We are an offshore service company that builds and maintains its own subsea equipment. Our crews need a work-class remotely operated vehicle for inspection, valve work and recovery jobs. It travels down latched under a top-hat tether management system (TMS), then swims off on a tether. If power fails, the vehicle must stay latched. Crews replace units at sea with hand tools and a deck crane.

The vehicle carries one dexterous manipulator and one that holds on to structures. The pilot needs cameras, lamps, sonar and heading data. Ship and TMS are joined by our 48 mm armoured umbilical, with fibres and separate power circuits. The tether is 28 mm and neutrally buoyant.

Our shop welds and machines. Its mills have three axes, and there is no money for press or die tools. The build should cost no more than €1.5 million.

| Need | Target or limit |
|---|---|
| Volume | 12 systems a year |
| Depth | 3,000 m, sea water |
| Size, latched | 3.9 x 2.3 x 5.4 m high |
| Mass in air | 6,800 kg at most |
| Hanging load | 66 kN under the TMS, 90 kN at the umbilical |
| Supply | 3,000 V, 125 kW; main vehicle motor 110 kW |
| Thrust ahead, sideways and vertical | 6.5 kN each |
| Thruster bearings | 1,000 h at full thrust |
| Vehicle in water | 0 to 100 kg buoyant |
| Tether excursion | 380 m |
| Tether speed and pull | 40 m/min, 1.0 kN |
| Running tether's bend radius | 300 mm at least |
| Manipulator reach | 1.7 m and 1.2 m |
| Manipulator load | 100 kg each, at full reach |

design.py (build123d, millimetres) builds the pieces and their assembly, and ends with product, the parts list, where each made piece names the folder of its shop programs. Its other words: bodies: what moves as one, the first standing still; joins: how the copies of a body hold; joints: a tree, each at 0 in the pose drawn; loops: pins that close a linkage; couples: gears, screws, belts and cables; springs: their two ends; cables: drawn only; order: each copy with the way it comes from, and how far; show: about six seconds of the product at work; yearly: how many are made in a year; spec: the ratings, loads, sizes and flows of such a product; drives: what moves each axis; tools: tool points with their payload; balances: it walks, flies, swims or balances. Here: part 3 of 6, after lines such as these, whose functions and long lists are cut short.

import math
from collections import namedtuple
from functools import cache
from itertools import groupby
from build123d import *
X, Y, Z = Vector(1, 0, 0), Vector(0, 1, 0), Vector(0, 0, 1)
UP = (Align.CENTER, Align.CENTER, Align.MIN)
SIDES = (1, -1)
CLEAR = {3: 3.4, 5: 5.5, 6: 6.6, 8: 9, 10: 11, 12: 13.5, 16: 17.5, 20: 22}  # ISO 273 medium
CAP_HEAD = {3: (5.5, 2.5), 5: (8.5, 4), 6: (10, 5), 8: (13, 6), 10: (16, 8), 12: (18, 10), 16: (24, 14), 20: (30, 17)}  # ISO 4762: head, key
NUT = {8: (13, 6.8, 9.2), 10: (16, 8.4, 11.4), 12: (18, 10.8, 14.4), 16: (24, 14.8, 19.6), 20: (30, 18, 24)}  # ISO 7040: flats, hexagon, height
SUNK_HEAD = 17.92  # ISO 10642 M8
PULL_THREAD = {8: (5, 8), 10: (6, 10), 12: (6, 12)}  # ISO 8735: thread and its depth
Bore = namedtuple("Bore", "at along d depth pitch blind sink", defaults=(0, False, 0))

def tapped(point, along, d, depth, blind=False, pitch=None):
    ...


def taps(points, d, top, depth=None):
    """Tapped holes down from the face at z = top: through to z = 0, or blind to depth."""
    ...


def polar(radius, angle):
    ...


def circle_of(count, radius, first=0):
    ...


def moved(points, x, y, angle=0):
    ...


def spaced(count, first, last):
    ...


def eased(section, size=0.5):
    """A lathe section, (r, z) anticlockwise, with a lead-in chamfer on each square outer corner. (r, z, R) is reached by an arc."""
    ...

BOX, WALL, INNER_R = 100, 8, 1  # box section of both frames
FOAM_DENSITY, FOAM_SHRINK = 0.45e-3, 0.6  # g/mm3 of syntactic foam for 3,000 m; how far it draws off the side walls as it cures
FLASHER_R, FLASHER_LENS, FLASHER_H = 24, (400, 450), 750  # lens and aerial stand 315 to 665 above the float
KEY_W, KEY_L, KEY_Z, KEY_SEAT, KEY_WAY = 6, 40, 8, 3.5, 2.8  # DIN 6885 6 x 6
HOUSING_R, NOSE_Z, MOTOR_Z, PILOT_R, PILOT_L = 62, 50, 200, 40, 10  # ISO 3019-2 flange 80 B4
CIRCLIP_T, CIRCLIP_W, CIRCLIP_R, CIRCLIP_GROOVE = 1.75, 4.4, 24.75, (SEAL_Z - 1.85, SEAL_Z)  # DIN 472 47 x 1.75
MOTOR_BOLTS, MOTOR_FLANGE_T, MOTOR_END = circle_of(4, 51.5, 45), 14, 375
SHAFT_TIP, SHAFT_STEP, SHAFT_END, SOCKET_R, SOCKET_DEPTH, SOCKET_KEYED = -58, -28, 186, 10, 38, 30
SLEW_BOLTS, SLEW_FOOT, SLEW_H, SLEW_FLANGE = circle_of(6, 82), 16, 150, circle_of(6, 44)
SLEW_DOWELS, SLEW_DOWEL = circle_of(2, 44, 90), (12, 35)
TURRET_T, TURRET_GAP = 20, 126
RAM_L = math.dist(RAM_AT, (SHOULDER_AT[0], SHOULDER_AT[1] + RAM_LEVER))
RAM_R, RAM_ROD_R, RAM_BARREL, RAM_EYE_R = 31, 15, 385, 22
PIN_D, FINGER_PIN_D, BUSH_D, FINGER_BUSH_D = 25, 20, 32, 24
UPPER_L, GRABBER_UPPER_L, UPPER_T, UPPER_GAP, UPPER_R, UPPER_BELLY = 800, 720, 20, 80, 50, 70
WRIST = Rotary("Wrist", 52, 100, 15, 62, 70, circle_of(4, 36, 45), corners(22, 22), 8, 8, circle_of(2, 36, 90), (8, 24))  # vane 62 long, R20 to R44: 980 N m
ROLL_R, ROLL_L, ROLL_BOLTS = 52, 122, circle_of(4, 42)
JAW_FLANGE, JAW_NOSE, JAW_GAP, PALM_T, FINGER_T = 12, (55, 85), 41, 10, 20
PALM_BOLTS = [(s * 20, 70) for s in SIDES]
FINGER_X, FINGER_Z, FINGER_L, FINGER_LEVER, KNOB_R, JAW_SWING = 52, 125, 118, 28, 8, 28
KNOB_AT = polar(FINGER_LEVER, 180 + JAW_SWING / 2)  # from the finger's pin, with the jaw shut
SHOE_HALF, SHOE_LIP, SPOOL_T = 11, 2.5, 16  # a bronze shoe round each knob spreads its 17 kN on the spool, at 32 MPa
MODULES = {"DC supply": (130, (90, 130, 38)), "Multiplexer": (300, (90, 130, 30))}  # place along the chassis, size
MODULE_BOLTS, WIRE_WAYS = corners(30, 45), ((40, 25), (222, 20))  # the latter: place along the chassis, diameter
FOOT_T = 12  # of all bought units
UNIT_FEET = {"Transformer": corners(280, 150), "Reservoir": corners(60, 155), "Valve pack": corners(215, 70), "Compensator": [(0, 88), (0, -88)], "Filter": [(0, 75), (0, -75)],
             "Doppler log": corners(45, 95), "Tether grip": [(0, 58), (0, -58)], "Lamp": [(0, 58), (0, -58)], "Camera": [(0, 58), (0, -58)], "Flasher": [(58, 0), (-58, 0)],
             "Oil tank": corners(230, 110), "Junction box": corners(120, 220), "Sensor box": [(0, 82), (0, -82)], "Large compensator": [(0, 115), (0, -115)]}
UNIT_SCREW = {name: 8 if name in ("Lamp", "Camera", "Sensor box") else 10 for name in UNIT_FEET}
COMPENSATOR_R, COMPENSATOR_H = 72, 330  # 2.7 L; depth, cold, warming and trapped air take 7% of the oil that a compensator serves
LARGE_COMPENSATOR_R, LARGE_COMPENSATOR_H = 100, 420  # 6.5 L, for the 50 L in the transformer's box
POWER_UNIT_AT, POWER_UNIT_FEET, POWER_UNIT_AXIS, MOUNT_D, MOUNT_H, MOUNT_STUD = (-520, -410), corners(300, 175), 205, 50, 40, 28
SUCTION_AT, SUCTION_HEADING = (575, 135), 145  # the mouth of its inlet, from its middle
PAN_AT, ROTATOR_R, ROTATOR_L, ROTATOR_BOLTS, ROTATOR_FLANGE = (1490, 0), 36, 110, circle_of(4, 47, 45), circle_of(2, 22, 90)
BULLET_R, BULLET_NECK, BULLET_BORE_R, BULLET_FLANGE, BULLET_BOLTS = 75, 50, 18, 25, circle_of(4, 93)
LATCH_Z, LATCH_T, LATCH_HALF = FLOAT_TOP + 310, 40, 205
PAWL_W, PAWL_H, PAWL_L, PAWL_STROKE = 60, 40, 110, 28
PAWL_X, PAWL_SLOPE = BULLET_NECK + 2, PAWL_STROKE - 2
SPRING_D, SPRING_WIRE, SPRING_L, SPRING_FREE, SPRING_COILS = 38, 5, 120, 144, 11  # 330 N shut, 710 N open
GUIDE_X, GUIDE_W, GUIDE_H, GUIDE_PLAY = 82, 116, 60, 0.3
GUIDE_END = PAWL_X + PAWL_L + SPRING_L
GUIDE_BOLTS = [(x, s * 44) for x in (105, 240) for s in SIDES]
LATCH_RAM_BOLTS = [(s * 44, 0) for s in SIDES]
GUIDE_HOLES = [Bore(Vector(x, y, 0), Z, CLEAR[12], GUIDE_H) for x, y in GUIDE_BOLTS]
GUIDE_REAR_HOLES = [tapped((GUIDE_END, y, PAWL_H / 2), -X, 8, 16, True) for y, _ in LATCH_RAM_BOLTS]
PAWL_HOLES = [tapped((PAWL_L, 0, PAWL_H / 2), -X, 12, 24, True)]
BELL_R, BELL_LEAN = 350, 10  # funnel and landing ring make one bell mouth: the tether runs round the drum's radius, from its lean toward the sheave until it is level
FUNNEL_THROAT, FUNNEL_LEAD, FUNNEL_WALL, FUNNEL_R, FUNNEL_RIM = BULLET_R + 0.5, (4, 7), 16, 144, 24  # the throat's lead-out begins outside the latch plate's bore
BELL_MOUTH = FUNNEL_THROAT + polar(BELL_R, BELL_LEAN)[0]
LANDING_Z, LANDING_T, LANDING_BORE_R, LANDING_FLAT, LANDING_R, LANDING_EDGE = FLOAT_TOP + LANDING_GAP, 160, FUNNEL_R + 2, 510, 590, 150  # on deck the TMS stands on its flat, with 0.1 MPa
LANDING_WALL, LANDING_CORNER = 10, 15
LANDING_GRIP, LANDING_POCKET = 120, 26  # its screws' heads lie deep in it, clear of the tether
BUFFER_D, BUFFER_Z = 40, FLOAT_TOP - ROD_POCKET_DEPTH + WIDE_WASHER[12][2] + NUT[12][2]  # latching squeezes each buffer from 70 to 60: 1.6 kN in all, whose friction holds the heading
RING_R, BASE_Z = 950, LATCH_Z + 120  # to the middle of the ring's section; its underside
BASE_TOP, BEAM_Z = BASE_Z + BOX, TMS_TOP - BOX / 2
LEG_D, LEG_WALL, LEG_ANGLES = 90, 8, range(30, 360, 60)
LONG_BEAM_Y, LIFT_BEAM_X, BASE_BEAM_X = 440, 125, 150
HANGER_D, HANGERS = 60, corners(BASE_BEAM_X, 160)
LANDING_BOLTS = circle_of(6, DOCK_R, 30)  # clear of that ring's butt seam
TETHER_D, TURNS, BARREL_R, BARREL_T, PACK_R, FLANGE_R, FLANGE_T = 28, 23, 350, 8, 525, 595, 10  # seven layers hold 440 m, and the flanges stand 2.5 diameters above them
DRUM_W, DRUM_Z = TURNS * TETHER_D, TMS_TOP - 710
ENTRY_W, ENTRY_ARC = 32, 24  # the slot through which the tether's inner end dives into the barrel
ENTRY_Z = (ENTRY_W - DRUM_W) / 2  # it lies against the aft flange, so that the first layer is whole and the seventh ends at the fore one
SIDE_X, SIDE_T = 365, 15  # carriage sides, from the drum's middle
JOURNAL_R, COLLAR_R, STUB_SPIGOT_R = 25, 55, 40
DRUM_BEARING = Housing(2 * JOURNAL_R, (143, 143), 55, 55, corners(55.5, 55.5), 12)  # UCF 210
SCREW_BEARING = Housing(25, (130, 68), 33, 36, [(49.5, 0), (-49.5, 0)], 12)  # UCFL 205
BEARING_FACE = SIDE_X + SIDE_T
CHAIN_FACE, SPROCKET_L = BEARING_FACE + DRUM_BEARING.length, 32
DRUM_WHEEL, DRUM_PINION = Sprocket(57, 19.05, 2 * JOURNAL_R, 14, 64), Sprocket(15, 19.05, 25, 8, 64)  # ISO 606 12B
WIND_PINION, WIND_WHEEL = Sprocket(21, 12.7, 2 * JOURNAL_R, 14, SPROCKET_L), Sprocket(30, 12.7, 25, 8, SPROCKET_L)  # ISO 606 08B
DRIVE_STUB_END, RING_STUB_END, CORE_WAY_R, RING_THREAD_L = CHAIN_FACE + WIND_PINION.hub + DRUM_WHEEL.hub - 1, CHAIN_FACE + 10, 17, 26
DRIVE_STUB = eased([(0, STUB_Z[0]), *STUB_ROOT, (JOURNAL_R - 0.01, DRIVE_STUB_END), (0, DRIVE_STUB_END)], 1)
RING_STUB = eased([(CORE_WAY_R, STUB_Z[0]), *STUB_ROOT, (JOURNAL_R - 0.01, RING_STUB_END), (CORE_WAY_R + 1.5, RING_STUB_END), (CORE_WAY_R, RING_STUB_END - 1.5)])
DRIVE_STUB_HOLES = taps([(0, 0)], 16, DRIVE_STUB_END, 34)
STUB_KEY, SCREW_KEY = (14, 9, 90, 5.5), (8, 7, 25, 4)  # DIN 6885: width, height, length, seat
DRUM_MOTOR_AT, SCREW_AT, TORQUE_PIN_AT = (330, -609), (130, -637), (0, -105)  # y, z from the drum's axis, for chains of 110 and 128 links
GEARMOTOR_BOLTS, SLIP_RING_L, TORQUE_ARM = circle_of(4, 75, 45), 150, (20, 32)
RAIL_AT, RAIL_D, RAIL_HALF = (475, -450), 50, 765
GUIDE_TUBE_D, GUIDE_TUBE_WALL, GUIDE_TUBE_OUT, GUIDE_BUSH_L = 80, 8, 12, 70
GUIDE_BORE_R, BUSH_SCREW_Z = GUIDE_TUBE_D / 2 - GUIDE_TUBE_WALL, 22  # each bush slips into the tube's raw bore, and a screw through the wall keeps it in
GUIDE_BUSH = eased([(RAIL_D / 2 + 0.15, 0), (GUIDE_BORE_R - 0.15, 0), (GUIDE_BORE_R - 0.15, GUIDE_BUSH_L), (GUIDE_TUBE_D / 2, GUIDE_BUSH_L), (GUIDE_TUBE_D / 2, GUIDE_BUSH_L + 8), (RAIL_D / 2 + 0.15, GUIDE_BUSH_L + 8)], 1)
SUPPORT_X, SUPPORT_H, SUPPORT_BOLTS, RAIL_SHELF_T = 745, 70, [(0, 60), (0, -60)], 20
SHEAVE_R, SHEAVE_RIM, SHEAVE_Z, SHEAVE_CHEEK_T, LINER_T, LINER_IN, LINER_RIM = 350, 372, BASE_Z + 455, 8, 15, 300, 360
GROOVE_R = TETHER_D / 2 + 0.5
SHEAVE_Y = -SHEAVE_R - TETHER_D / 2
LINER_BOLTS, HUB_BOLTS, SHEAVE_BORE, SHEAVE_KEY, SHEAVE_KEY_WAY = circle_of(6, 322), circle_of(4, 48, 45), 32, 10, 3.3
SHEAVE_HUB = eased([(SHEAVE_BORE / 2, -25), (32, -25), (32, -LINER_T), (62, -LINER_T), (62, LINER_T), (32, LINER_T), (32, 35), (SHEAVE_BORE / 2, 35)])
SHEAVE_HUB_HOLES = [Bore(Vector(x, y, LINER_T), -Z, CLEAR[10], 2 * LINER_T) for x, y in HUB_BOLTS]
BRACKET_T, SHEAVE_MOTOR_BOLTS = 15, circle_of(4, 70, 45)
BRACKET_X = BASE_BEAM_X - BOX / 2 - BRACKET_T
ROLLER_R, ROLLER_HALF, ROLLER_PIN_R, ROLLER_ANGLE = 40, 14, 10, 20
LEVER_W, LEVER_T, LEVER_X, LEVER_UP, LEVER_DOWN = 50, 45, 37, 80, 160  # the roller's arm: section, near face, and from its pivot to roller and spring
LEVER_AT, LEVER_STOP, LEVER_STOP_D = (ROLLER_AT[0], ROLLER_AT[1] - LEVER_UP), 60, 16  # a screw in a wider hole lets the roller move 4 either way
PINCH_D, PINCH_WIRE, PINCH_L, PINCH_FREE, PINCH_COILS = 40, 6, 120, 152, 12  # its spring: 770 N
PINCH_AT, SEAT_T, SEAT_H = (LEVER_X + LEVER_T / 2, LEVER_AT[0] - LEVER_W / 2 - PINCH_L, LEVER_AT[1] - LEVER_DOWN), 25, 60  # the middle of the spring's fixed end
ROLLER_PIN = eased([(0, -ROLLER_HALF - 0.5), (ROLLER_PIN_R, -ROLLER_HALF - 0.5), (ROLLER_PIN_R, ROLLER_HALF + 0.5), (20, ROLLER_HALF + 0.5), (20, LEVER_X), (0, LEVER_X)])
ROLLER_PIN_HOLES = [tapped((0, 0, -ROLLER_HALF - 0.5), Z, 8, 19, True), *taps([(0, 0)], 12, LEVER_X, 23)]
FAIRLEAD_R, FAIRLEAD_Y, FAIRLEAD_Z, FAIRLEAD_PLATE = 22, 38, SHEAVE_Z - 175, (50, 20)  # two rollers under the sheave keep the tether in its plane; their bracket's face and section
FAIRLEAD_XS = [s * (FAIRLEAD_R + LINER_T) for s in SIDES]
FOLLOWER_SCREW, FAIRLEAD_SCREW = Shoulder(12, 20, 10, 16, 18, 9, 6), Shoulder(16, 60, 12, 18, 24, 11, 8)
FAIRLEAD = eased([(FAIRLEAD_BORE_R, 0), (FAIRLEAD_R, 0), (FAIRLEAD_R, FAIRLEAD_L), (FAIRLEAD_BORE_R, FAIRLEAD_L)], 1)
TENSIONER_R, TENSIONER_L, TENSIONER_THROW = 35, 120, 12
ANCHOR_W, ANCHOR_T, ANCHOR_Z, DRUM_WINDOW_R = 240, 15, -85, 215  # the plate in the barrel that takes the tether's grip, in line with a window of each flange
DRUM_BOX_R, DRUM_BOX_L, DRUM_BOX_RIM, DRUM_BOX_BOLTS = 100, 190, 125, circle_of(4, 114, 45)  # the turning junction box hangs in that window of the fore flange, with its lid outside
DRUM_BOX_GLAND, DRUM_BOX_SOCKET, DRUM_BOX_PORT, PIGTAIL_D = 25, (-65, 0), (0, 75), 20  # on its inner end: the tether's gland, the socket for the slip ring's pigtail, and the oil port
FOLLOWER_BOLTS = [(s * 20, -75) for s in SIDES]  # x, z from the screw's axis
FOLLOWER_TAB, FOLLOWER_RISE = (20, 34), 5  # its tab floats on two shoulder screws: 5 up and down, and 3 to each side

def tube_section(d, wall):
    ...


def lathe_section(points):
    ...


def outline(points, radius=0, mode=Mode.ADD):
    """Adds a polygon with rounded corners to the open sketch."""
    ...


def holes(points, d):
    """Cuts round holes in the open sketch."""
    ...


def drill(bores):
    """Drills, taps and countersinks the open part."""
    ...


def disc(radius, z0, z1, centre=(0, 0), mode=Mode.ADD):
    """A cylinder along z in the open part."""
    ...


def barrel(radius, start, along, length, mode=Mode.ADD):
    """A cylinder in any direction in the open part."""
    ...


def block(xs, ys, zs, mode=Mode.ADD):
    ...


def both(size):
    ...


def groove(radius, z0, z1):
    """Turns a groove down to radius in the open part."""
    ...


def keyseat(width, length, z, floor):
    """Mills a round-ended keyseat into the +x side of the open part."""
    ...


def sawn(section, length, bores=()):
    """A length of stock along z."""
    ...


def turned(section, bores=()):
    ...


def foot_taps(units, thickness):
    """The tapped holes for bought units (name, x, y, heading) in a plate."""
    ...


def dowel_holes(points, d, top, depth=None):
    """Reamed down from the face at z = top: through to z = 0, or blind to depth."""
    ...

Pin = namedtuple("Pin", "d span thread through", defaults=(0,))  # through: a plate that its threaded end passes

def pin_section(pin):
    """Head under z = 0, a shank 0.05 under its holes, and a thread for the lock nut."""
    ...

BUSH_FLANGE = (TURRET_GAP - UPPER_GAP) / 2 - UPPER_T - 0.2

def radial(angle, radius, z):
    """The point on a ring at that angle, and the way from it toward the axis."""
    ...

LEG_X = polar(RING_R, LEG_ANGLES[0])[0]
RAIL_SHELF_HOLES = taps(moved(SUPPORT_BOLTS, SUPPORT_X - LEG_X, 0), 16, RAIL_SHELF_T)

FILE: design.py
def make_rail_shelf():
    with BuildPart() as shelf:
        with BuildSketch():
            outline([(SUPPORT_X - LEG_X - 25, -80), (-50, -80), (0, -60), (0, 60), (-50, 80), (SUPPORT_X - LEG_X - 25, 80)], 6)
            holes([(0, 0)], LEG_D)
        extrude(amount=RAIL_SHELF_T)
        drill(RAIL_SHELF_HOLES)
    return shelf.part


SHEAVE_BRACKET_HOLES = taps(moved(SHEAVE_MOTOR_BOLTS, SHEAVE_Y, SHEAVE_Z), 12, BRACKET_T) + taps(moved([(0, -LEVER_STOP)], *LEVER_AT), 10, BRACKET_T)


def make_sheave_bracket():
    (py, pz), foot = LEVER_AT, BASE_Z + 15
    with BuildPart() as bracket:
        with BuildSketch():
            outline([(SHEAVE_Y - 170, foot), (SHEAVE_Y + 200, foot), (SHEAVE_Y + 200, BASE_TOP + 80), (py + 40, FAIRLEAD_Z - 50), (py + 40, pz + 40), (SHEAVE_Y - 95, SHEAVE_Z + 100)], 20)
            holes([(SHEAVE_Y, SHEAVE_Z)], 2 * PILOT_R + 0.5)
            holes([LEVER_AT], CLEAR[16])
            holes([(SHEAVE_Y + 10, BASE_TOP + 110)], 130)
        extrude(amount=BRACKET_T)
        drill(SHEAVE_BRACKET_HOLES)
    return bracket.part


SPRING_SEAT_HOLES = taps([(0, 0)], 16, SEAT_T)


def make_spring_seat():
    """Stands out from the sheave bracket; the head of a screw in it centres the pinch spring."""
    with BuildPart() as seat:
        block((-LEVER_T / 2, BRACKET_X - PINCH_AT[0]), both(SEAT_H / 2), (0, SEAT_T))
        drill(SPRING_SEAT_HOLES)
    return seat.part


FAIRLEAD_HOLES = taps([(x, 0) for x in FAIRLEAD_XS], FAIRLEAD_SCREW.thread, FAIRLEAD_PLATE[1])


def make_fairlead_bracket():
    """Stands out from the sheave bracket, behind the tether."""
    height, thickness = FAIRLEAD_PLATE
    with BuildPart() as bracket:
        block((FAIRLEAD_XS[1] - FAIRLEAD_R, BRACKET_X), both(height / 2), (0, thickness))
        drill(FAIRLEAD_HOLES)
    return bracket.part


def make_fairlead_roller():
    return turned(FAIRLEAD)


FOLLOWER_Z = DRUM_Z + SCREW_AT[1]
FOLLOWER_POST_HOLES = taps(moved(FOLLOWER_BOLTS, 0, FOLLOWER_Z), 10, BRACKET_T)


def make_follower_post():
    half = BASE_BEAM_X - BOX / 2
    with BuildPart() as post:
        with BuildSketch():
            outline([(-half, BASE_Z + 15), (half, BASE_Z + 15), (half, BASE_TOP), (42, FOLLOWER_Z - 52), (-42, FOLLOWER_Z - 52), (-half, BASE_TOP)])
        extrude(amount=BRACKET_T)
        drill(FOLLOWER_POST_HOLES)
    return post.part


# ================================================================ latch
LATCH_PLATE_HOLES = taps(GUIDE_BOLTS + moved(GUIDE_BOLTS, 0, 0, 180), 12, LATCH_T, 24)


def make_latch_plate():
    with BuildPart() as plate:
        with BuildSketch():
            outline([(GUIDE_END, -70), (GUIDE_END, 70), (190, LATCH_HALF), (-190, LATCH_HALF), (-GUIDE_END, 70), (-GUIDE_END, -70), (-190, -LATCH_HALF), (190, -LATCH_HALF)], 15)
            holes([(0, 0)], 2 * BULLET_R + 4)
            holes(HANGERS, CLEAR[20])
        extrude(amount=LATCH_T)
        drill(LATCH_PLATE_HOLES)
    return plate.part


def sag(radius, off):
    """How far an arc has left its tangent."""
    return radius - math.sqrt(radius**2 - off**2)


FUNNEL_LIP = FUNNEL_R - 2
FUNNEL_LAND, FUNNEL_H = (LATCH_Z - LANDING_Z - sag(BELL_R, BELL_MOUTH - r) for r in (FUNNEL_THROAT, FUNNEL_LIP))
FUNNEL = [(FUNNEL_THROAT + FUNNEL_LEAD[0], 0), (FUNNEL_THROAT + FUNNEL_WALL, 0), (FUNNEL_R, FUNNEL_H - FUNNEL_RIM, FUNNEL_WALL - BELL_R), (FUNNEL_R, FUNNEL_H), (FUNNEL_LIP, FUNNEL_H),
          (FUNNEL_THROAT, FUNNEL_LAND, BELL_R), (FUNNEL_THROAT, FUNNEL_LEAD[1])]
LANDING = [(LANDING_BORE_R, sag(BELL_R, BELL_MOUTH - LANDING_BORE_R)), (BELL_MOUTH, 0, BELL_R), (LANDING_FLAT, 0), (LANDING_R, sag(LANDING_EDGE, LANDING_R - LANDING_FLAT), LANDING_EDGE),
           (LANDING_R, LANDING_T), (LANDING_BORE_R, LANDING_T)]


def make_funnel():
    return turned(FUNNEL)


def landing_body(inset=0):
    """The landing ring's outside, or with inset the room in its shell."""
    with BuildPart() as body:
        with BuildSketch(Plane.XZ) as section:
            add(Plane.XZ.to_local_coords(lathe_section(LANDING)))
            fillet(section.vertices().filter_by(lambda v: v.Y > 1), LANDING_CORNER)
            if inset:
                offset(amount=-inset)
        revolve(axis=Axis.Z)
    return body.part


def landing_holes(hole=LANDING_WALL + 1):
    """The pockets for the screws' heads, from below, and their holes, from above to that depth."""
    return [Bore(Vector(x, y, z), way, d, depth) for z, way, d, depth in ((0, Z, LANDING_POCKET, LANDING_T - LANDING_GRIP), (LANDING_T, -Z, CLEAR[12], hole)) for x, y in LANDING_BOLTS]


def make_landing_ring():
    """The outer part of the bell mouth, and the seat on which the TMS stands. Nothing hangs below it, so the tether sweeps all round."""
    outside, room = landing_body(), landing_body(LANDING_WALL)
    with BuildPart() as shell:
        add(outside)
        add(room, mode=Mode.SUBTRACT)
        drill(landing_holes())
    return shell.part


def make_landing_foam():
    """Poured in through the pockets, round core pins, while the ring lies on its back."""
    cast = landing_body(LANDING_WALL + FOAM_SHRINK)
    with BuildPart() as foam:
        add(Pos(0, 0, FOAM_SHRINK) * cast)
        drill(landing_holes(LANDING_T))
    return foam.part


def make_pawl():
    """The bullet's cone pushes it back by the slope under its tip. It is held open, outside the funnel's throat, while the tether runs."""
    with BuildPart() as pawl:
        with BuildSketch(Plane.XZ):
            outline([(PAWL_SLOPE, 0), (PAWL_L, 0), (PAWL_L, PAWL_H), (0, PAWL_H), (0, PAWL_SLOPE)])
        extrude(amount=PAWL_W / 2, both=True)
        drill(PAWL_HOLES)
    return pawl.part


def make_pawl_guide():
    with BuildPart() as guide:
        block((GUIDE_X, GUIDE_END), both(GUIDE_W / 2), (0, GUIDE_H))
        block((GUIDE_X, GUIDE_END), both(PAWL_W / 2 + GUIDE_PLAY), (0, PAWL_H + GUIDE_PLAY), Mode.SUBTRACT)
        drill(GUIDE_HOLES + GUIDE_REAR_HOLES)
    return guide.part


def make_pawl_spring():
    return sawn(tube_section(SPRING_D, SPRING_WIRE), SPRING_L)


# ================================================================ drum, carriage and sheave
def make_drum_barrel():
    with BuildPart() as drum:
        extrude(tube_section(2 * BARREL_R, BARREL_T), DRUM_W / 2, both=True)
        with BuildSketch(Plane.XZ.rotated((0, 0, 180 - ENTRY_ARC / 2))):
            with Locations((BARREL_R, ENTRY_Z)):
                Rectangle(4 * BARREL_T, ENTRY_W)
        revolve(axis=Axis.Z, revolution_arc=ENTRY_ARC, mode=Mode.SUBTRACT)
    return drum.part


DRUM_WINDOWS = circle_of(6, DRUM_WINDOW_R)
DRUM_FLANGE_HOLES = taps(moved(DRUM_BOX_BOLTS, *DRUM_WINDOWS[0]), 8, FLANGE_T) + foot_taps([("Compensator", *DRUM_WINDOWS[3], 0)], FLANGE_T)


def make_drum_flange():
    with BuildPart() as flange:
        with BuildSketch():
            Circle(FLANGE_R)
            holes([(0, 0)], 2 * STUB_SPIGOT_R + 0.3)
            holes(DRUM_WINDOWS[:1], 2 * DRUM_BOX_R + 2)
            holes(DRUM_WINDOWS[3:4], 2 * COMPENSATOR_R + 2)
            holes(DRUM_WINDOWS[1:3] + DRUM_WINDOWS[4:], 160)
            holes(circle_of(12, 450, 15), 70)
        extrude(amount=FLANGE_T)
        drill(DRUM_FLANGE_HOLES)
    return flange.part


ANCHOR_HOLES = taps(moved(UNIT_FEET["Tether grip"], DRUM_WINDOW_R, 0), 10, ANCHOR_T)


def make_tether_anchor():
    with BuildPart() as plate:
        with BuildSketch():
            Circle(BARREL_R - BARREL_T)
            with Locations((DRUM_WINDOW_R - 55, 0)):
                Rectangle(BARREL_R, ANCHOR_W, align=(Align.MIN, Align.CENTER), mode=Mode.INTERSECT)
            holes([(DRUM_WINDOW_R, 0)], TETHER_D + 12)
        extrude(amount=ANCHOR_T)
        drill(ANCHOR_HOLES)
    return plate.part


STUB_KEY_Z = (CHAIN_FACE + DRIVE_STUB_END) / 2


def make_drive_stub():
    width, _, length, seat = STUB_KEY
    with BuildPart() as stub:
        revolve(lathe_section(DRIVE_STUB), Axis.Z)
        keyseat(width, length, STUB_KEY_Z, JOURNAL_R - seat)
        drill(DRIVE_STUB_HOLES)
    return stub.part

def make_slip_ring_stub():
    return turned(RING_STUB, [tapped((0, 0, RING_STUB_END), -Z, 2 * CORE_WAY_R + 2, RING_THREAD_L, pitch=2)])


def pitch_radius(sprocket):
    return sprocket.pitch / 2 / math.sin(math.pi / sprocket.teeth)


def chain_sizes(sprocket):
    """Roller radius, half the inner width, half the outer width and half the plates' height."""
    return tuple(sprocket.pitch * k for k in (0.32, 0.31, 0.55, 0.42))


def chain_angles(first, second, centre):
    """The heading from a sprocket at the origin to one at centre, and how far to each side of it the chain leaves them."""
    return math.degrees(math.atan2(centre[1], centre[0])), math.degrees(math.acos((pitch_radius(first) - pitch_radius(second)) / math.hypot(*centre)))


def tensioner_place(first, second, centre, along, side):
    """A skid that lies against the slack run, so far along it, outside (1) or inside (-1) the loop; its screw lies further along."""
    heading, lean = chain_angles(first, second, centre)
    return Rot(0, 0, heading - lean) * Pos(pitch_radius(first) + side * (TENSIONER_R + chain_sizes(first)[3]), along) * Rot(0, 0, 90)


TENSIONERS = [tensioner_place(DRUM_WHEEL, DRUM_PINION, DRUM_MOTOR_AT, 500, -1), tensioner_place(WIND_PINION, WIND_WHEEL, SCREW_AT, 420, 1)]
TENSIONER_BOLTS = [tuple((place * Pos(TENSIONER_THROW, 0)).position)[:2] for place in TENSIONERS]
RAILS = [(s * RAIL_AT[0], RAIL_AT[1]) for s in SIDES]
SIDE_HOLES = (taps(DRUM_BEARING.bolts + moved(SCREW_BEARING.bolts, *SCREW_AT) + moved(GEARMOTOR_BOLTS, *DRUM_MOTOR_AT) + [TORQUE_PIN_AT, *TENSIONER_BOLTS], 12, SIDE_T)
              + foot_taps([("Compensator", *DRUM_MOTOR_AT, 90)], SIDE_T))


def make_carriage_side():
    """The drum drops into its upper slot and the level-wind screw rises into its lower one."""
    (ry, rz), (my, mz), (sy, sz) = RAIL_AT, DRUM_MOTOR_AT, SCREW_AT
    with BuildPart() as side:
        with BuildSketch():
            outline([(-85, 80), (-ry - 70, rz + 30), (-ry - 50, rz - 62), (-100, rz - 90), (sy - 85, sz - 45), (my - 90, sz - 45), (my - 60, mz - 90), (my + 100, mz - 90), (ry + 75, rz), (85, 80)], 25)
            holes(RAILS, GUIDE_TUBE_D + 0.4)
            holes([DRUM_MOTOR_AT], 2 * PILOT_R + 20.5)
            holes([(s * 170, -300) for s in SIDES], 170)
            with Locations((0, 100)):
                SlotCenterToCenter(200, 2 * JOURNAL_R + 8, 90, mode=Mode.SUBTRACT)
            with Locations((sy, sz - 50)):
                SlotCenterToCenter(100, SCREW_BEARING.bore + 7, 90, mode=Mode.SUBTRACT)
        extrude(amount=SIDE_T)
        drill(SIDE_HOLES)
    return side.part


GUIDE_TUBE_HALF = BEARING_FACE + GUIDE_TUBE_OUT
GUIDE_TUBE_HOLES = [tapped((0, -GUIDE_TUBE_D / 2, GUIDE_TUBE_HALF + z), Y, 6, GUIDE_TUBE_WALL + 1) for z in both(GUIDE_TUBE_HALF - GUIDE_BUSH_L + BUSH_SCREW_Z)]
GUIDE_BUSH_HOLES = [Bore(Vector(0, -GUIDE_BORE_R - 1, BUSH_SCREW_Z), Y, CLEAR[6], 10)]


def make_guide_tube():
    return sawn(tube_section(GUIDE_TUBE_D, GUIDE_TUBE_WALL), 2 * GUIDE_TUBE_HALF, GUIDE_TUBE_HOLES)


def make_guide_bush():
    return turned(GUIDE_BUSH, GUIDE_BUSH_HOLES)


def make_shuttle_rail():
    with BuildPart() as rail:
        Cylinder(RAIL_D / 2, 2 * RAIL_HALF, align=UP)
    return rail.part


TORQUE_PIN_L = RING_STUB_END + TORQUE_ARM[0] - BEARING_FACE
TORQUE_PIN_RELIEF = (4.7, -3, 0)
TORQUE_PIN_HOLES = taps([(0, 0)], 10, TORQUE_PIN_L, 22)
TORQUE_PIN = eased([(0, -SIDE_T + 1), (6, -SIDE_T + 1), (6, 0), (10, 0), (10, TORQUE_PIN_L), (0, TORQUE_PIN_L)])


def make_torque_pin():
    with BuildPart() as pin:
        revolve(lathe_section(TORQUE_PIN), Axis.Z)
        groove(*TORQUE_PIN_RELIEF)
        drill(TORQUE_PIN_HOLES)
    return pin.part


def make_sheave_cheek():
    with BuildPart() as cheek:
        with BuildSketch():
            Circle(SHEAVE_RIM)
            holes([(0, 0)], 64.3)
            holes(HUB_BOLTS, CLEAR[10])
            holes(LINER_BOLTS, CLEAR[8])
            holes(circle_of(6, 195), 150)
        extrude(amount=SHEAVE_CHEEK_T)
    return cheek.part


def make_sheave_liner():
    """Half of the groove: the two halves meet at z = LINER_T."""
    lip = LINER_T - math.sqrt(GROOVE_R**2 - (SHEAVE_R + GROOVE_R - LINER_RIM) ** 2)
    with BuildPart() as liner:
        revolve(lathe_section([(LINER_IN, 0), (LINER_RIM, 0), (LINER_RIM, lip), (SHEAVE_R, LINER_T, -GROOVE_R), (LINER_IN, LINER_T)]), Axis.Z)
        drill([Bore(Vector(x, y, 0), Z, CLEAR[8], LINER_T) for x, y in LINER_BOLTS])
    return liner.part


def make_sheave_hub():
    with BuildPart() as hub:
        revolve(lathe_section(SHEAVE_HUB), Axis.Z)
        block((0, SHEAVE_BORE / 2 + SHEAVE_KEY_WAY), both(SHEAVE_KEY / 2), (-30, 40), Mode.SUBTRACT)
        drill(SHEAVE_HUB_HOLES)
    return hub.part


def make_roller_pin():
    return turned(ROLLER_PIN, ROLLER_PIN_HOLES)


LEVER_ENDS = (-LEVER_DOWN - LEVER_W / 2, LEVER_UP + LEVER_W / 2)
LEVER_HOLES = [Bore(Vector(0, y, LEVER_T), -Z, d, LEVER_T) for y, d in ((LEVER_UP, CLEAR[12]), (-LEVER_STOP, LEVER_STOP_D))] + [tapped((-LEVER_W / 2, -LEVER_DOWN, LEVER_T / 2), X, 16, 29, True)]
LEVER_PIN = Pin(PIN_D, LEVER_T + 2 * (BRACKET_X - LEVER_X - LEVER_T), 16, BRACKET_T)


def make_roller_arm():
    """About its pivot: the pinch roller rides on its upper end, and the spring pushes on its lower one."""
    with BuildPart() as arm:
        block(both(LEVER_W / 2), LEVER_ENDS, (0, LEVER_T))
        disc(BUSH_D / 2, 0, LEVER_T, mode=Mode.SUBTRACT)
        drill(LEVER_HOLES)
    return arm.part


def make_roller_arm_pin():
    return turned(pin_section(LEVER_PIN))


def make_pinch_spring():
    return sawn(tube_section(PINCH_D, PINCH_WIRE), PINCH_L)


TENSIONER_HOLES = [Bore(Vector(TENSIONER_THROW, 0, z), way, CLEAR[12], TENSIONER_L / 2 + 2) for z, way in ((0, Z), (TENSIONER_L, -Z))]


def make_chain_tensioner():
    """An eccentric skid: it is turned against the slack run of a chain, and clamped by its screw."""
    with BuildPart() as skid:
        disc(TENSIONER_R, 0, TENSIONER_L)
        drill(TENSIONER_HOLES)
    return skid.part


WIND_SPACER_L, WIND_SPACER_R = DRUM_BEARING.length - SCREW_BEARING.length, (SCREW_BEARING.bore / 2, SCREW_BEARING.bore / 2 + 4.5)
WIND_SPACER = eased([(WIND_SPACER_R[0], 0), (WIND_SPACER_R[1], 0), (WIND_SPACER_R[1], WIND_SPACER_L), (WIND_SPACER_R[0], WIND_SPACER_L)])


def make_wind_spacer():
    """The end washer clamps the level wind's sprocket, this spacer and the bearing's inner ring against the screw's shoulder."""
    return turned(WIND_SPACER)


# ================================================================ bought: fasteners, bearings and seals
@cache
def make_screw(d, length):
    head, key = CAP_HEAD[d]
    with BuildPart() as screw:
        revolve(lathe_section([(0, -length), (d / 2, -length), (d / 2, 0), (head / 2, 0), (head / 2, 0.9 * d), (head / 2 - 0.1 * d, d), (0, d)]), Axis.Z)
        with BuildSketch(Plane.XY.offset(0.45 * d)):
            RegularPolygon(key / 2, 6, major_radius=False)
        extrude(amount=d, mode=Mode.SUBTRACT)
    return screw.part


@cache
def make_sunk_screw(length):
    with BuildPart() as screw:
        revolve(lathe_section([(0, -length), (4, -length), (4, 4 - SUNK_HEAD / 2), (SUNK_HEAD / 2, 0), (0, 0)]), Axis.Z)
        with BuildSketch():
            RegularPolygon(2.5, 6, major_radius=False)
        extrude(amount=-3.5, mode=Mode.SUBTRACT)
    return screw.part


def hexagon(flats, z0, z1):
    with BuildSketch(Plane.XY.offset(z0)) as section:
        RegularPolygon(flats / 2, 6, major_radius=False)
    extrude(section.sketch, z1 - z0)


@cache
def make_nut(d):
    flats, height, top = NUT[d]
    with BuildPart() as nut:
        hexagon(flats, 0, height)
        disc(0.45 * flats, height, top)
        disc(d / 2, 0, top, mode=Mode.SUBTRACT)
    return nut.part


@cache
def make_annulus(bore, outside, height):
    """Washers, bearing rings, seals, rods and dowels; they stand on z = 0."""
    with BuildPart() as ring:
        disc(outside / 2, 0, height)
        if bore:
            disc(bore / 2, 0, height, mode=Mode.SUBTRACT)
    return ring.part


def make_seal_circlip():
    """As it sits in its groove; the taper of its ring is left off."""
    eyes = [polar(CIRCLIP_R - CIRCLIP_W, angle) for angle in both(22)]
    with BuildPart() as clip:
        with BuildSketch():
            add(tube_section(2 * CIRCLIP_R, CIRCLIP_W))
            outline([(0, 0), *(polar(2 * CIRCLIP_R, angle) for angle in both(18))], mode=Mode.SUBTRACT)
            with Locations(*eyes):
                Circle(3.2)
            holes(eyes, 2.5)
        extrude(amount=CIRCLIP_T)
    return clip.part


def pull_thread(d, length):
    screw, depth = PULL_THREAD[d]
    return taps([(0, 0)], screw, length, depth)


def make_pull_dowel(d, length):
    """ISO 8735: a screw in its outer end draws it out of a blind hole."""
    return turned(eased([(0, 0), (d / 2 + 0.006, 0), (d / 2 + 0.006, length), (0, length)]), pull_thread(d, length))


@cache
def make_tie_rod(length):
    with BuildPart() as rod:
        disc(6, -length, 0)
    return rod.part


@cache
def make_o_ring(bore, cord):
    with BuildPart() as ring:
        Torus((bore + cord) / 2, cord / 2)
    return ring.part


@cache
def make_key(width, height, length):
    """DIN 6885 A, along z, standing on x = 0."""
    with BuildPart() as key:
        with BuildSketch(Plane.YZ):
            SlotOverall(length, width, rotation=90)
        extrude(amount=height)
    return key.part


def make_port_plug(port):
    with BuildPart() as plug:
        disc(port.d / 2, -port.stud, 0)
        hexagon(port.flats, 0, 8)
    return plug.part


HOSE_END_L = 32


def make_hose_end(port):
    with BuildPart() as fitting:
        disc(port.d / 2, -port.stud, 0)
        hexagon(port.flats, 0, 10)
        disc(port.flats / 2 - 0.5, 10, HOSE_END_L)
        disc(port.bore / 2 - 1, -port.stud, HOSE_END_L, mode=Mode.SUBTRACT)
    return fitting.part


def make_bulkhead_connector():
    with BuildPart() as connector:
        disc(8, -20, 0)
        hexagon(22, 0, 10)
        disc(11, 10, 42)
        disc(8, 42, 55)
    return connector.part


def make_relief_valve():
    """Lets out any pressure that a pod brings up from the deep; under its cap is the port for the vacuum test."""
    with BuildPart() as valve:
        disc(8, -20, 0)
        hexagon(22, 0, 10)
        disc(10, 10, 26)
    return valve.part


def make_depth_sensor():
    with BuildPart() as sensor:
        disc(8, -20, 0)
        hexagon(22, 0, 10)
        disc(10.5, 10, 70)
        disc(2, 62, 70, mode=Mode.SUBTRACT)
    return sensor.part


MODULE_TAPS = [tapped((x, y, 0), Z, 3, 11, True) for x, y in MODULE_BOLTS]


@cache
def make_module(name):
    width, length, height = MODULES[name][1]
    with BuildPart() as module:
        Box(width, length, height, align=UP)
        chamfer(module.edges().filter_by(Axis.Y).group_by(Axis.Z)[-1], 6)
        drill(MODULE_TAPS)
    return module.part


# ================================================================ bought: motors, actuators and cylinders, each as its fixed and its moving part
def flange(size, z0, z1, bolts, screw):
    """A rectangular mounting flange in the open part."""
    with BuildSketch(Plane.XY.offset(z0)) as plate:
        RectangleRounded(*size, 12)
        holes(bolts, CLEAR[screw])
    extrude(plate.sketch, z1 - z0)


MOTOR_RING_R, MOTOR_RING_Z, MOTOR_PORTS = 37.5, MOTOR_Z - PILOT_L / 2, [(s * 24, 0) for s in SIDES]


def make_thruster_motor():
    with BuildPart() as motor:
        disc(PILOT_R - 0.03, MOTOR_Z - PILOT_L, MOTOR_Z)
        groove(MOTOR_RING_R, MOTOR_RING_Z - 2, MOTOR_RING_Z + 2)
        flange((100, 100), MOTOR_Z, MOTOR_Z + MOTOR_FLANGE_T, MOTOR_BOLTS, 8)
        disc(42, MOTOR_Z + MOTOR_FLANGE_T, MOTOR_END - 60)
        block(both(46), both(24), (MOTOR_END - 60, MOTOR_END - 12))
        for centre in MOTOR_PORTS:
            disc(16, MOTOR_END - 12, MOTOR_END, centre)
        disc(SOCKET_R + 0.05, MOTOR_Z - PILOT_L, MOTOR_Z + 60, mode=Mode.SUBTRACT)
        disc(30.05, MOTOR_Z + 20, MOTOR_Z + 100, mode=Mode.SUBTRACT)
    return motor.part


def make_thruster_motor_shaft():
    with BuildPart() as shaft:
        disc(SOCKET_R - 0.01, SHAFT_END - SOCKET_DEPTH + 3, MOTOR_Z + 25)
        disc(30, MOTOR_Z + 20.1, MOTOR_Z + 99.9)
        block((0, SOCKET_R + 2.5), both(KEY_W / 2 - 0.01), (SHAFT_END - SOCKET_KEYED + 2, SHAFT_END - 1))
    return shaft.part


def make_slew_actuator():
    with BuildPart() as case:
        with BuildSketch():
            Circle(95)
            holes(SLEW_BOLTS, CLEAR[12])
        extrude(amount=SLEW_FOOT)
        disc(65, SLEW_FOOT, SLEW_H - 21)
        disc(35.05, 30, SLEW_H, mode=Mode.SUBTRACT)
        disc(50.05, 30, 70, mode=Mode.SUBTRACT)
    return case.part


SLEW_TAPS = taps(SLEW_FLANGE, 10, SLEW_H, 17)


def make_slew_output():
    with BuildPart() as output:
        revolve(lathe_section([(0, 30.1), (50, 30.1), (50, 69.9), (35, 69.9), (35, SLEW_H - 20.9), (62, SLEW_H - 20.9), (62, SLEW_H), (0, SLEW_H)]), Axis.Z)
        drill(SLEW_TAPS + dowel_holes(SLEW_DOWELS, SLEW_DOWEL[0], SLEW_H, SLEW_DOWEL[1] - TURRET_T + 2))
    return output.part


def rotary_taps(rotary):
    return [tapped((-rotary.foot, u, v), X, rotary.foot_screw, 1.9 * rotary.foot_screw, True) for u, v in rotary.foot_bolts]


def output_taps(rotary):
    return [tapped((x, y, s * rotary.length / 2), -s * Z, rotary.screw, rotary.flange) for s in SIDES for x, y in rotary.bolts]


def make_rotary_case(rotary):
    """A vane actuator about z, with its foot toward -x."""
    half = rotary.length / 2 - rotary.flange - 0.1
    with BuildPart() as case:
        disc(rotary.r, -half, half)
        block((-rotary.foot, 0), both(rotary.foot_w / 2), both(half))
        disc(rotary.r / 2 + 0.05, -half, half, mode=Mode.SUBTRACT)
        drill(rotary_taps(rotary))
    return case.part


def make_rotary_output(rotary):
    end, inner = rotary.length / 2, rotary.length / 2 - rotary.flange
    with BuildPart() as output:
        revolve(lathe_section([(0, -end), (rotary.r - 4, -end), (rotary.r - 4, -inner), (rotary.r / 2, -inner), (rotary.r / 2, inner), (rotary.r - 4, inner), (rotary.r - 4, end), (0, end)]), Axis.Z)
        drill(output_taps(rotary) + [Bore(Vector(x, y, s * end), -s * Z, rotary.dowel[0], rotary.flange - 2) for s in SIDES for x, y in rotary.dowels])
    return output.part


def eye_half(gap):
    return gap / 2 - BUSH_FLANGE - 0.2


def ram_eye(z, gap):
    """A cross tube in the open part, which fills that gap once its two flanged bushes are in."""
    barrel(RAM_EYE_R, (0, -eye_half(gap), z), Y, 2 * eye_half(gap))
    barrel(BUSH_D / 2, (0, -gap, z), Y, 2 * gap, Mode.SUBTRACT)


def make_ram_barrel():
    """Along z from its base pin, which lies along y."""
    with BuildPart() as ram:
        revolve(lathe_section([(0, 5), (18, 5), (RAM_R, 28), (RAM_R, RAM_BARREL), (RAM_ROD_R + 0.05, RAM_BARREL), (RAM_ROD_R + 0.05, RAM_BARREL - 30), (25.05, RAM_BARREL - 30), (25.05, 40), (0, 40)]), Axis.Z)
        ram_eye(0, TURRET_GAP)
    return ram.part


def make_ram_rod():
    with BuildPart() as rod:
        disc(RAM_ROD_R, RAM_BARREL - 40, RAM_L)
        disc(25, RAM_BARREL - 58, RAM_BARREL - 33)
        ram_eye(RAM_L, UPPER_GAP)
    return rod.part


def spindle_case(radius, length, shaft, bores):
    """The round case of a unit whose output flange turns beyond z = length."""
    with BuildPart() as case:
        revolve(lathe_section(eased([(0, 0), (radius, 0), (radius, length), (shaft + 0.05, length), (shaft + 0.05, length - 20), (shaft + 10.05, length - 20), (shaft + 10.05, length - 60), (0, length - 60)], 2)), Axis.Z)
        drill(bores)
    return case.part


def spindle_output(radius, length, end, shaft, bores):
    with BuildPart() as output:
        revolve(lathe_section([(0, length - 59.9), (shaft + 10, length - 59.9), (shaft + 10, length - 20.1), (shaft, length - 20.1), (shaft, length + 0.1), (radius, length + 0.1), (radius, end), (0, end)]), Axis.Z)
        drill(bores)
    return output.part


ROLL_TAPS = [tapped((x, y, 0), Z, 8, 16, True) for x, y in WRIST.foot_bolts]
ROLL_OUTPUT_TAPS = [tapped((x, y, ROLL_L), -Z, 8, 16) for x, y in ROLL_BOLTS]


def make_wrist_motor():
    return spindle_case(ROLL_R, ROLL_L - 16, 22, ROLL_TAPS)


def make_wrist_output():
    return spindle_output(ROLL_R, ROLL_L - 16, ROLL_L, 22, ROLL_OUTPUT_TAPS)


JAW_TAPS = [tapped((x, s * JAW_GAP / 2, z), -s * Y, 8, 14, True) for s in SIDES for x, z in PALM_BOLTS]


def make_jaw_cylinder():
    with BuildPart() as case:
        with BuildSketch():
            Circle(ROLL_R)
            holes(ROLL_BOLTS, CLEAR[8])
        extrude(amount=JAW_FLANGE)
        disc(32, JAW_FLANGE, JAW_NOSE[0])
        block(both(32), both(JAW_GAP / 2), JAW_NOSE)
        disc(10.05, 10, JAW_NOSE[1], mode=Mode.SUBTRACT)
        disc(25.05, 10, 46, mode=Mode.SUBTRACT)
        drill(JAW_TAPS)
    return case.part


def make_jaw_piston():
    knob = FINGER_Z + KNOB_AT[1]
    with BuildPart() as piston:
        disc(25, 12, 28)
        disc(10, 28, knob + SHOE_HALF + 2)
        for s in SIDES:
            block(both(FINGER_X - FINGER_LEVER + 4), both(JAW_GAP / 2 - 1), (knob + s * (SHOE_HALF + 0.05), knob + s * (SHOE_HALF + SPOOL_T)))
    return piston.part


ROTATOR_TAPS = [tapped((x, y, ROTATOR_L), -Z, 6, 12) for x, y in ROTATOR_FLANGE]


def make_rotator_case():
    body = spindle_case(ROTATOR_R, ROTATOR_L - 12, 12, ())
    with BuildPart() as case:
        add(body)
        flange((84, 84), 0, 8, ROTATOR_BOLTS, 6)
    return case.part


def make_rotator_output():
    return spindle_output(ROTATOR_R - 4, ROTATOR_L - 12, ROTATOR_L, 12, ROTATOR_TAPS)


def make_latch_cylinder():
    """Its flange lies on z = 0; the rod points to -z."""
    with BuildPart() as case:
        flange((110, 39), 0, 10, LATCH_RAM_BOLTS, 8)
        disc(19, 10, 95)
        disc(10.05, 0, 85, mode=Mode.SUBTRACT)
        disc(12.55, 12, 32 + PAWL_STROKE, mode=Mode.SUBTRACT)
    return case.part


def make_latch_rod():
    with BuildPart() as rod:
        revolve(lathe_section([(0, -SPRING_L - 20), (6, -SPRING_L - 20), (6, -SPRING_L), (10, -SPRING_L), (10, 12), (12.5, 12), (12.5, 32), (0, 32)]), Axis.Z)
    return rod.part


def motor_case(size, bolts, pilot, nose, radius, length):
    """A flanged hydraulic motor: its flange lies on z = 0, its nose runs down to z = -nose."""
    with BuildPart() as case:
        flange((size, size), 0, 16, bolts, 12)
        disc(pilot, -nose, 0)
        disc(radius, 16, length)
        disc(radius + 3, length - 70, length - 25)
        disc(20.05, -nose, 60, mode=Mode.SUBTRACT)
        disc(35.05, 20, 60, mode=Mode.SUBTRACT)
    return case.part


def shaft_end_tap(tip):
    return [tapped((0, 0, tip), Z, 8, 20, True)]


def motor_shaft(shoulder, length, d, key):
    """Its keyed end runs from z = -shoulder down over length, and is tapped for an end washer."""
    tip = -shoulder - length
    with BuildPart() as shaft:
        revolve(lathe_section([(0, tip), (d / 2 - 0.01, tip), (d / 2 - 0.01, -shoulder), (20, -shoulder), (20, 20.1), (35, 20.1), (35, 59.9), (0, 59.9)]), Axis.Z)
        block((0, d / 2 + 3), both(key / 2 - 0.01), (tip + 2, -shoulder - 2))
        drill(shaft_end_tap(tip))
    return shaft.part


GEARMOTOR_L, GEARMOTOR_SHOULDER = 330, CHAIN_FACE + SPROCKET_L - SIDE_X
SHEAVE_MOTOR_L, SHEAVE_SHOULDER, SHEAVE_SEAT = 210, BRACKET_X + BRACKET_T - 35, 60


def make_drum_motor():
    return motor_case(134, GEARMOTOR_BOLTS, PILOT_R + 10, GEARMOTOR_SHOULDER - 20, 60, GEARMOTOR_L)


def make_drum_motor_shaft():
    return motor_shaft(GEARMOTOR_SHOULDER, DRUM_PINION.hub - 1, DRUM_PINION.bore, DRUM_PINION.key)


def make_sheave_motor():
    return motor_case(128, SHEAVE_MOTOR_BOLTS, PILOT_R, SHEAVE_SHOULDER - 8, 55, SHEAVE_MOTOR_L)


def make_sheave_motor_shaft():
    return motor_shaft(SHEAVE_SHOULDER, SHEAVE_SEAT - 1, SHEAVE_BORE, SHEAVE_KEY)


def make_bearing_housing(unit):
    with BuildPart() as housing:
        flange(unit.size, 0, 15, unit.bolts, unit.screw)
        disc(unit.r, 15, unit.length - 12)
        disc(unit.bore / 2 + 9.05, 0, unit.length, mode=Mode.SUBTRACT)
        disc(unit.r - 7.95, 6, unit.length - 18, mode=Mode.SUBTRACT)
    return housing.part


def collar_taps(unit):
    """For the two set screws of its inner ring."""
    return [tapped(*radial(angle, unit.bore / 2 + 10, unit.length - 6), 8, 11) for angle in (120, 240)]


def make_set_screw():
    with BuildPart() as screw:
        revolve(lathe_section([(0, -10), (2.75, -10), (4, -8.75), (4, 0), (0, 0)]), Axis.Z)
        with BuildSketch():
            RegularPolygon(2, 6, major_radius=False)
        extrude(amount=-4, mode=Mode.SUBTRACT)
    return screw.part


def make_bearing_insert(unit):
    with BuildPart() as insert:
        disc(unit.bore / 2 + 9, 0, unit.length)
        disc(unit.r - 8, 6.05, unit.length - 18.05)
        disc(unit.bore / 2, 0, unit.length, mode=Mode.SUBTRACT)
        drill(collar_taps(unit))
    return insert.part


def make_sprocket(sprocket):
    radius, (roller, inner, outer, plate) = pitch_radius(sprocket), chain_sizes(sprocket)
    middle, flank, back = SPROCKET_L / 2, sprocket.pitch / 2, SPROCKET_L - sprocket.hub
    with BuildPart() as wheel:
        with BuildSketch(Plane.XY.offset(middle - inner + 0.3)):
            Circle(radius + 0.3 * sprocket.pitch)
            with PolarLocations(radius, sprocket.teeth):
                Circle(roller, mode=Mode.SUBTRACT)
                Polygon((-0.4 * roller, -0.9 * roller), (flank, -0.95 * flank), (flank, 0.95 * flank), (-0.4 * roller, 0.9 * roller), align=None, mode=Mode.SUBTRACT)
        extrude(amount=2 * inner - 0.6)
        disc(radius - plate, middle - outer, middle + outer)  # the shrouds on which the chain's plates lie
        disc(sprocket.bore / 2 + 8 + sprocket.key * bool(back), back, SPROCKET_L)
        disc(sprocket.bore / 2, back, SPROCKET_L, mode=Mode.SUBTRACT)
        block((0, sprocket.bore / 2 + 3.8), both(sprocket.key / 2), (back, SPROCKET_L), Mode.SUBTRACT)
    return wheel.part


def make_chain(first, second, centre):
    """Roller chain round one sprocket at the origin and one at centre: two bands of plates, with rollers on the free runs."""
    r1, r2, (roller, inner, outer, plate) = pitch_radius(first), pitch_radius(second), chain_sizes(first)
    heading, lean = chain_angles(first, second, centre)
    touch = lambda side, grow: (Vector(*polar(r1 + grow, heading + side * lean)), Vector(*centre) + Vector(*polar(r2 + grow, heading + side * lean)))
    with BuildSketch() as band:
        for grow, mode in ((plate, Mode.ADD), (-plate, Mode.SUBTRACT)):
            (a, b), (d, c) = touch(1, grow), touch(-1, grow)
            with BuildLine() as loop:
                Line(a, b)
                ThreePointArc(b, Vector(*centre) + Vector(*polar(r2 + grow, heading)), c)
                Line(c, d)
                ThreePointArc(d, polar(-r1 - grow, heading), a)
            make_face(loop.edges(), mode=mode)
    runs = [touch(side, 0) for side in SIDES]
    rollers = [a + (b - a).normalized() * k * first.pitch for a, b in runs for k in range(5, int((b - a).length / first.pitch) - 3)]
    with BuildPart() as chain:
        for z in (inner, -outer):
            extrude(Pos(0, 0, SPROCKET_L / 2 + z) * band.sketch, outer - inner, Z)
        with Locations(*[p + Z * SPROCKET_L / 2 for p in rollers]):
            Cylinder(roller, 2 * inner)
    return chain.part


WIND_SHOULDER, SCREW_KEY_Z = BEARING_FACE + SCREW_BEARING.length, CHAIN_FACE + SPROCKET_L / 2 - 1


def make_wind_screw():
    """Its crossing grooves are left off."""
    journal, tip = SCREW_BEARING.bore / 2 - 0.01, CHAIN_FACE + SPROCKET_L - 1
    with BuildPart() as screw:
        revolve(lathe_section([(0, -tip), (journal, -tip), (journal, -BEARING_FACE), (15, -BEARING_FACE), (15, 5 - SIDE_X), (20, 5 - SIDE_X), (20, SIDE_X - 5),
                               (journal, SIDE_X - 5), (journal, WIND_SHOULDER + 4), (0, WIND_SHOULDER + 4)]), Axis.Z)
        keyseat(SCREW_KEY[0], SCREW_KEY[2], -SCREW_KEY_Z, SCREW_BEARING.bore / 2 - SCREW_KEY[3])
        drill(shaft_end_tap(-tip))
    return screw.part


def make_wind_follower():
    """Its slots let it rise and sink with the carriage, so that it takes thrust only."""
    with BuildPart() as follower:
        disc(38, -40, 40)
        block(FOLLOWER_TAB, (0, FOLLOWER_BOLTS[0][1] - 20), both(38))
        disc(20.05, -40, 40, mode=Mode.SUBTRACT)
        with BuildSketch(Plane.YZ):
            with Locations(*[(y, z) for z, y in FOLLOWER_BOLTS]):
                SlotCenterToCenter(2 * FOLLOWER_RISE, FOLLOWER_SCREW.d + 0.1)
        extrude(amount=FOLLOWER_TAB[1], mode=Mode.SUBTRACT)
    return follower.part


def make_shoulder_screw(size):
    """ISO 7379; its shoulder seats on z = 0."""
    r, top = size.d / 2 - 0.02, size.length + size.head_h
    with BuildPart() as screw:
        revolve(lathe_section([(0, -size.thread_l), (size.thread / 2, -size.thread_l), (size.thread / 2, 0), (r, 0), (r, size.length), (size.head / 2, size.length), (size.head / 2, top), (0, top)]), Axis.Z)
        with BuildSketch(Plane.XY.offset(top)):
            RegularPolygon(size.key / 2, 6, major_radius=False)
        extrude(amount=-5, mode=Mode.SUBTRACT)
    return screw.part


def make_pinch_roller():
    return turned(eased([(ROLLER_PIN_R + 0.1, -ROLLER_HALF), (ROLLER_R, -ROLLER_HALF), (ROLLER_R, ROLLER_HALF), (ROLLER_PIN_R + 0.1, ROLLER_HALF)], 1))


def make_slip_ring_rotor():
    with BuildPart() as rotor:
        revolve(lathe_section([(12, -22), (CORE_WAY_R + 1, -22), (CORE_WAY_R + 1, 0), (28, 0), (28, 30), (45, 30), (45, SLIP_RING_L - 20), (0, SLIP_RING_L - 20), (0, 20), (12, 20)]), Axis.Z)
    return rotor.part


def make_slip_ring():
    with BuildPart() as stator:
        disc(70, 15, SLIP_RING_L)
        with BuildSketch(Plane.XY.offset(TORQUE_ARM[0])):
            with Locations((0, TORQUE_PIN_AT[1] + 25)):
                RectangleRounded(50, 90, 15)
            holes([TORQUE_PIN_AT], CLEAR[10])
        extrude(amount=TORQUE_ARM[1] - TORQUE_ARM[0])
        disc(28.05, 0, 40, mode=Mode.SUBTRACT)
        disc(45.05, 29.9, SLIP_RING_L - 19.9, mode=Mode.SUBTRACT)
    return stator.part


SUPPORT_FOOT, SUPPORT_HALF, SUPPORT_TOP, PINCH_Y, PINCH_Z = 20, 37, 122, 24, SUPPORT_H + 37
SUPPORT_TAPS = [tapped((0, 0, PINCH_Z), -Y, 12, SUPPORT_HALF)]


def make_rail_support():
    """Shaft support SK50, slit and drawn shut by a screw; the rail lies along x."""
    with BuildPart() as support:
        with BuildSketch():
            Rectangle(40, 160)
            holes(SUPPORT_BOLTS, 18)
        extrude(amount=SUPPORT_FOOT)
        block(both(20), both(SUPPORT_HALF), (SUPPORT_FOOT, SUPPORT_TOP))
        barrel(RAIL_D / 2, (-25, 0, SUPPORT_H), X, 50, Mode.SUBTRACT)
        block(both(25), both(1), (SUPPORT_H, SUPPORT_TOP), Mode.SUBTRACT)
        drill([Bore(Vector(0, 0, PINCH_Z), Y, CLEAR[12], SUPPORT_HALF), Bore(Vector(0, PINCH_Y, PINCH_Z), Y, 19, SUPPORT_HALF), *SUPPORT_TAPS])
    return support.part


# ================================================================ bought: power, oil, sensors and rigging; each stands on z = 0
def foot(name, margin=15, bolts=None, screw=None):
    """A unit's mounting plate in the open part."""
    bolts = bolts or UNIT_FEET[name]
    with BuildSketch() as plate:
        RectangleRounded(*(2 * max(abs(p[k]) for p in bolts) + 2 * margin for k in (0, 1)), 10)
        holes(bolts, CLEAR[screw or UNIT_SCREW[name]])
    extrude(plate.sketch, FOOT_T)


def lying(profile, height):
    """A round body along x in the open part; profile: (r, x)."""
    revolve(Plane((0, 0, height), x_dir=Y, z_dir=X) * lathe_section([(0, profile[0][1]), *profile, (0, profile[-1][1])]), Axis((0, 0, height), X))


def lidded_box(length, width, height):
    block(both(length / 2), both(width / 2), (FOOT_T, height - 16))
    with BuildSketch(Plane.XY.offset(height - 16)) as lid:
        RectangleRounded(length + 8, width + 8, 12)
    extrude(lid.sketch, 16)


def make_power_unit():
    with BuildPart() as unit:
        foot(None, 25, POWER_UNIT_FEET, 12)
        for x in both(230):
            block((x - 25, x + 25), both(130), (FOOT_T, POWER_UNIT_AXIS - 80))
        lying([(140, -430), (185, -400), (185, -350), (175, -350), (175, 330), (185, 330), (185, 380), (120, 440), (120, 500), (95, 500), (95, 720), (60, 720), (60, 760), (80, 760), (80, 920), (55, 935)], POWER_UNIT_AXIS)
        block((-330, -150), both(80), (POWER_UNIT_AXIS, POWER_UNIT_AXIS + 225))  # terminal box
        for x, r in ((610, 110), (840, 95)):  # the two pumps' port blocks
            block((x - 55, x + 55), (-45, r), (POWER_UNIT_AXIS - 45, POWER_UNIT_AXIS + r))
        barrel(34, (*SUCTION_AT, POWER_UNIT_AXIS), Vector(*polar(-1, SUCTION_HEADING)), 90)
    return unit.part


def make_motor_mount():
    with BuildPart() as mount:
        disc(MOUNT_D / 2, 0, MOUNT_H)
        disc(6, -17, MOUNT_H + MOUNT_STUD)
    return mount.part


BUFFER_TAP = [tapped((0, 0, 0), Z, 12, 14)]


def make_docking_buffer():
    """A rubber spring that screws onto a tie rod, as the landing ring squeezes it."""
    face, rim = LANDING_Z - BUFFER_Z + 0.3, BUFFER_D / 2
    return turned([(0, 0), (rim, 0), (rim, face, 220), (0, face)], BUFFER_TAP)


def make_transformer():
    with BuildPart() as unit:
        foot("Transformer")
        lidded_box(510, 370, 400)
    return unit.part


def make_junction_box():
    with BuildPart() as unit:
        foot("Junction box")
        lidded_box(280, 390, 320)
    return unit.part


def make_sensor_box():
    with BuildPart() as unit:
        foot("Sensor box")
        lidded_box(130, 125, 120)
    return unit.part


def make_drum_box():
    """Its rim lies on z = 0, and its body hangs below."""
    with BuildPart() as unit:
        with BuildSketch():
            Circle(DRUM_BOX_RIM)
            holes(DRUM_BOX_BOLTS, CLEAR[8])
        extrude(amount=FOOT_T)
        disc(DRUM_BOX_R, -DRUM_BOX_L, FOOT_T + 8)
        for centre, r in (((0, 0), 25), (DRUM_BOX_SOCKET, 16)):
            disc(r, -DRUM_BOX_L - DRUM_BOX_GLAND, -DRUM_BOX_L, centre)
    return unit.part


def vessel(name, radius, height, neck):
    with BuildPart() as unit:
        foot(name)
        revolve(lathe_section([(0, FOOT_T), (radius, FOOT_T), (radius, 50), (radius - 5, 50), (radius - 5, height - 70), (radius, height - 70), (radius, height - 35), (neck, height - 20), (neck, height), (0, height)]), Axis.Z)
    return unit.part


def make_reservoir():
    return vessel("Reservoir", 140, 620, 40)


def make_compensator():
    return vessel("Compensator", COMPENSATOR_R, COMPENSATOR_H, 14)


def make_large_compensator():
    return vessel("Large compensator", LARGE_COMPENSATOR_R, LARGE_COMPENSATOR_H, 14)


def make_filter():
    return vessel("Filter", 58, 360, 30)


def make_flasher():
    """Its cells lie in the tube, under the lens and the whip aerial."""
    low, high = FLASHER_LENS
    with BuildPart() as unit:
        foot("Flasher")
        revolve(lathe_section([(0, FOOT_T), (FLASHER_R, FOOT_T), (FLASHER_R, low), (20, low), (20, high), (7, high + 10), (3, high + 50), (3, FLASHER_H), (0, FLASHER_H)]), Axis.Z)
    return unit.part

def make_tether_grip():
    """Wedges in its cone hold the tether's strength member; a pull draws its foot against the plate that it stands on."""
    with BuildPart() as grip:
        foot("Tether grip")
        revolve(lathe_section([(0, 0), (45, 0), (45, 30), (34, 40), (24, 160), (0, 160)]), Axis.Z)
        disc(TETHER_D / 2 + 0.2, 0, 160, mode=Mode.SUBTRACT)
    return grip.part


def make_doppler_log():
    with BuildPart() as unit:
        foot("Doppler log")
        disc(82, FOOT_T, 220)
        disc(70, -60, 0)
        for centre in circle_of(4, 38):
            disc(24, -66, -60, centre)
    return unit.part


def make_valve_pack():
    with BuildPart() as unit:
        foot("Valve pack")
        lidded_box(390, 180, 190)
        for x in spaced(8, -160, 160):
            barrel(11, (x, 0, 50), Y, 102)
    return unit.part
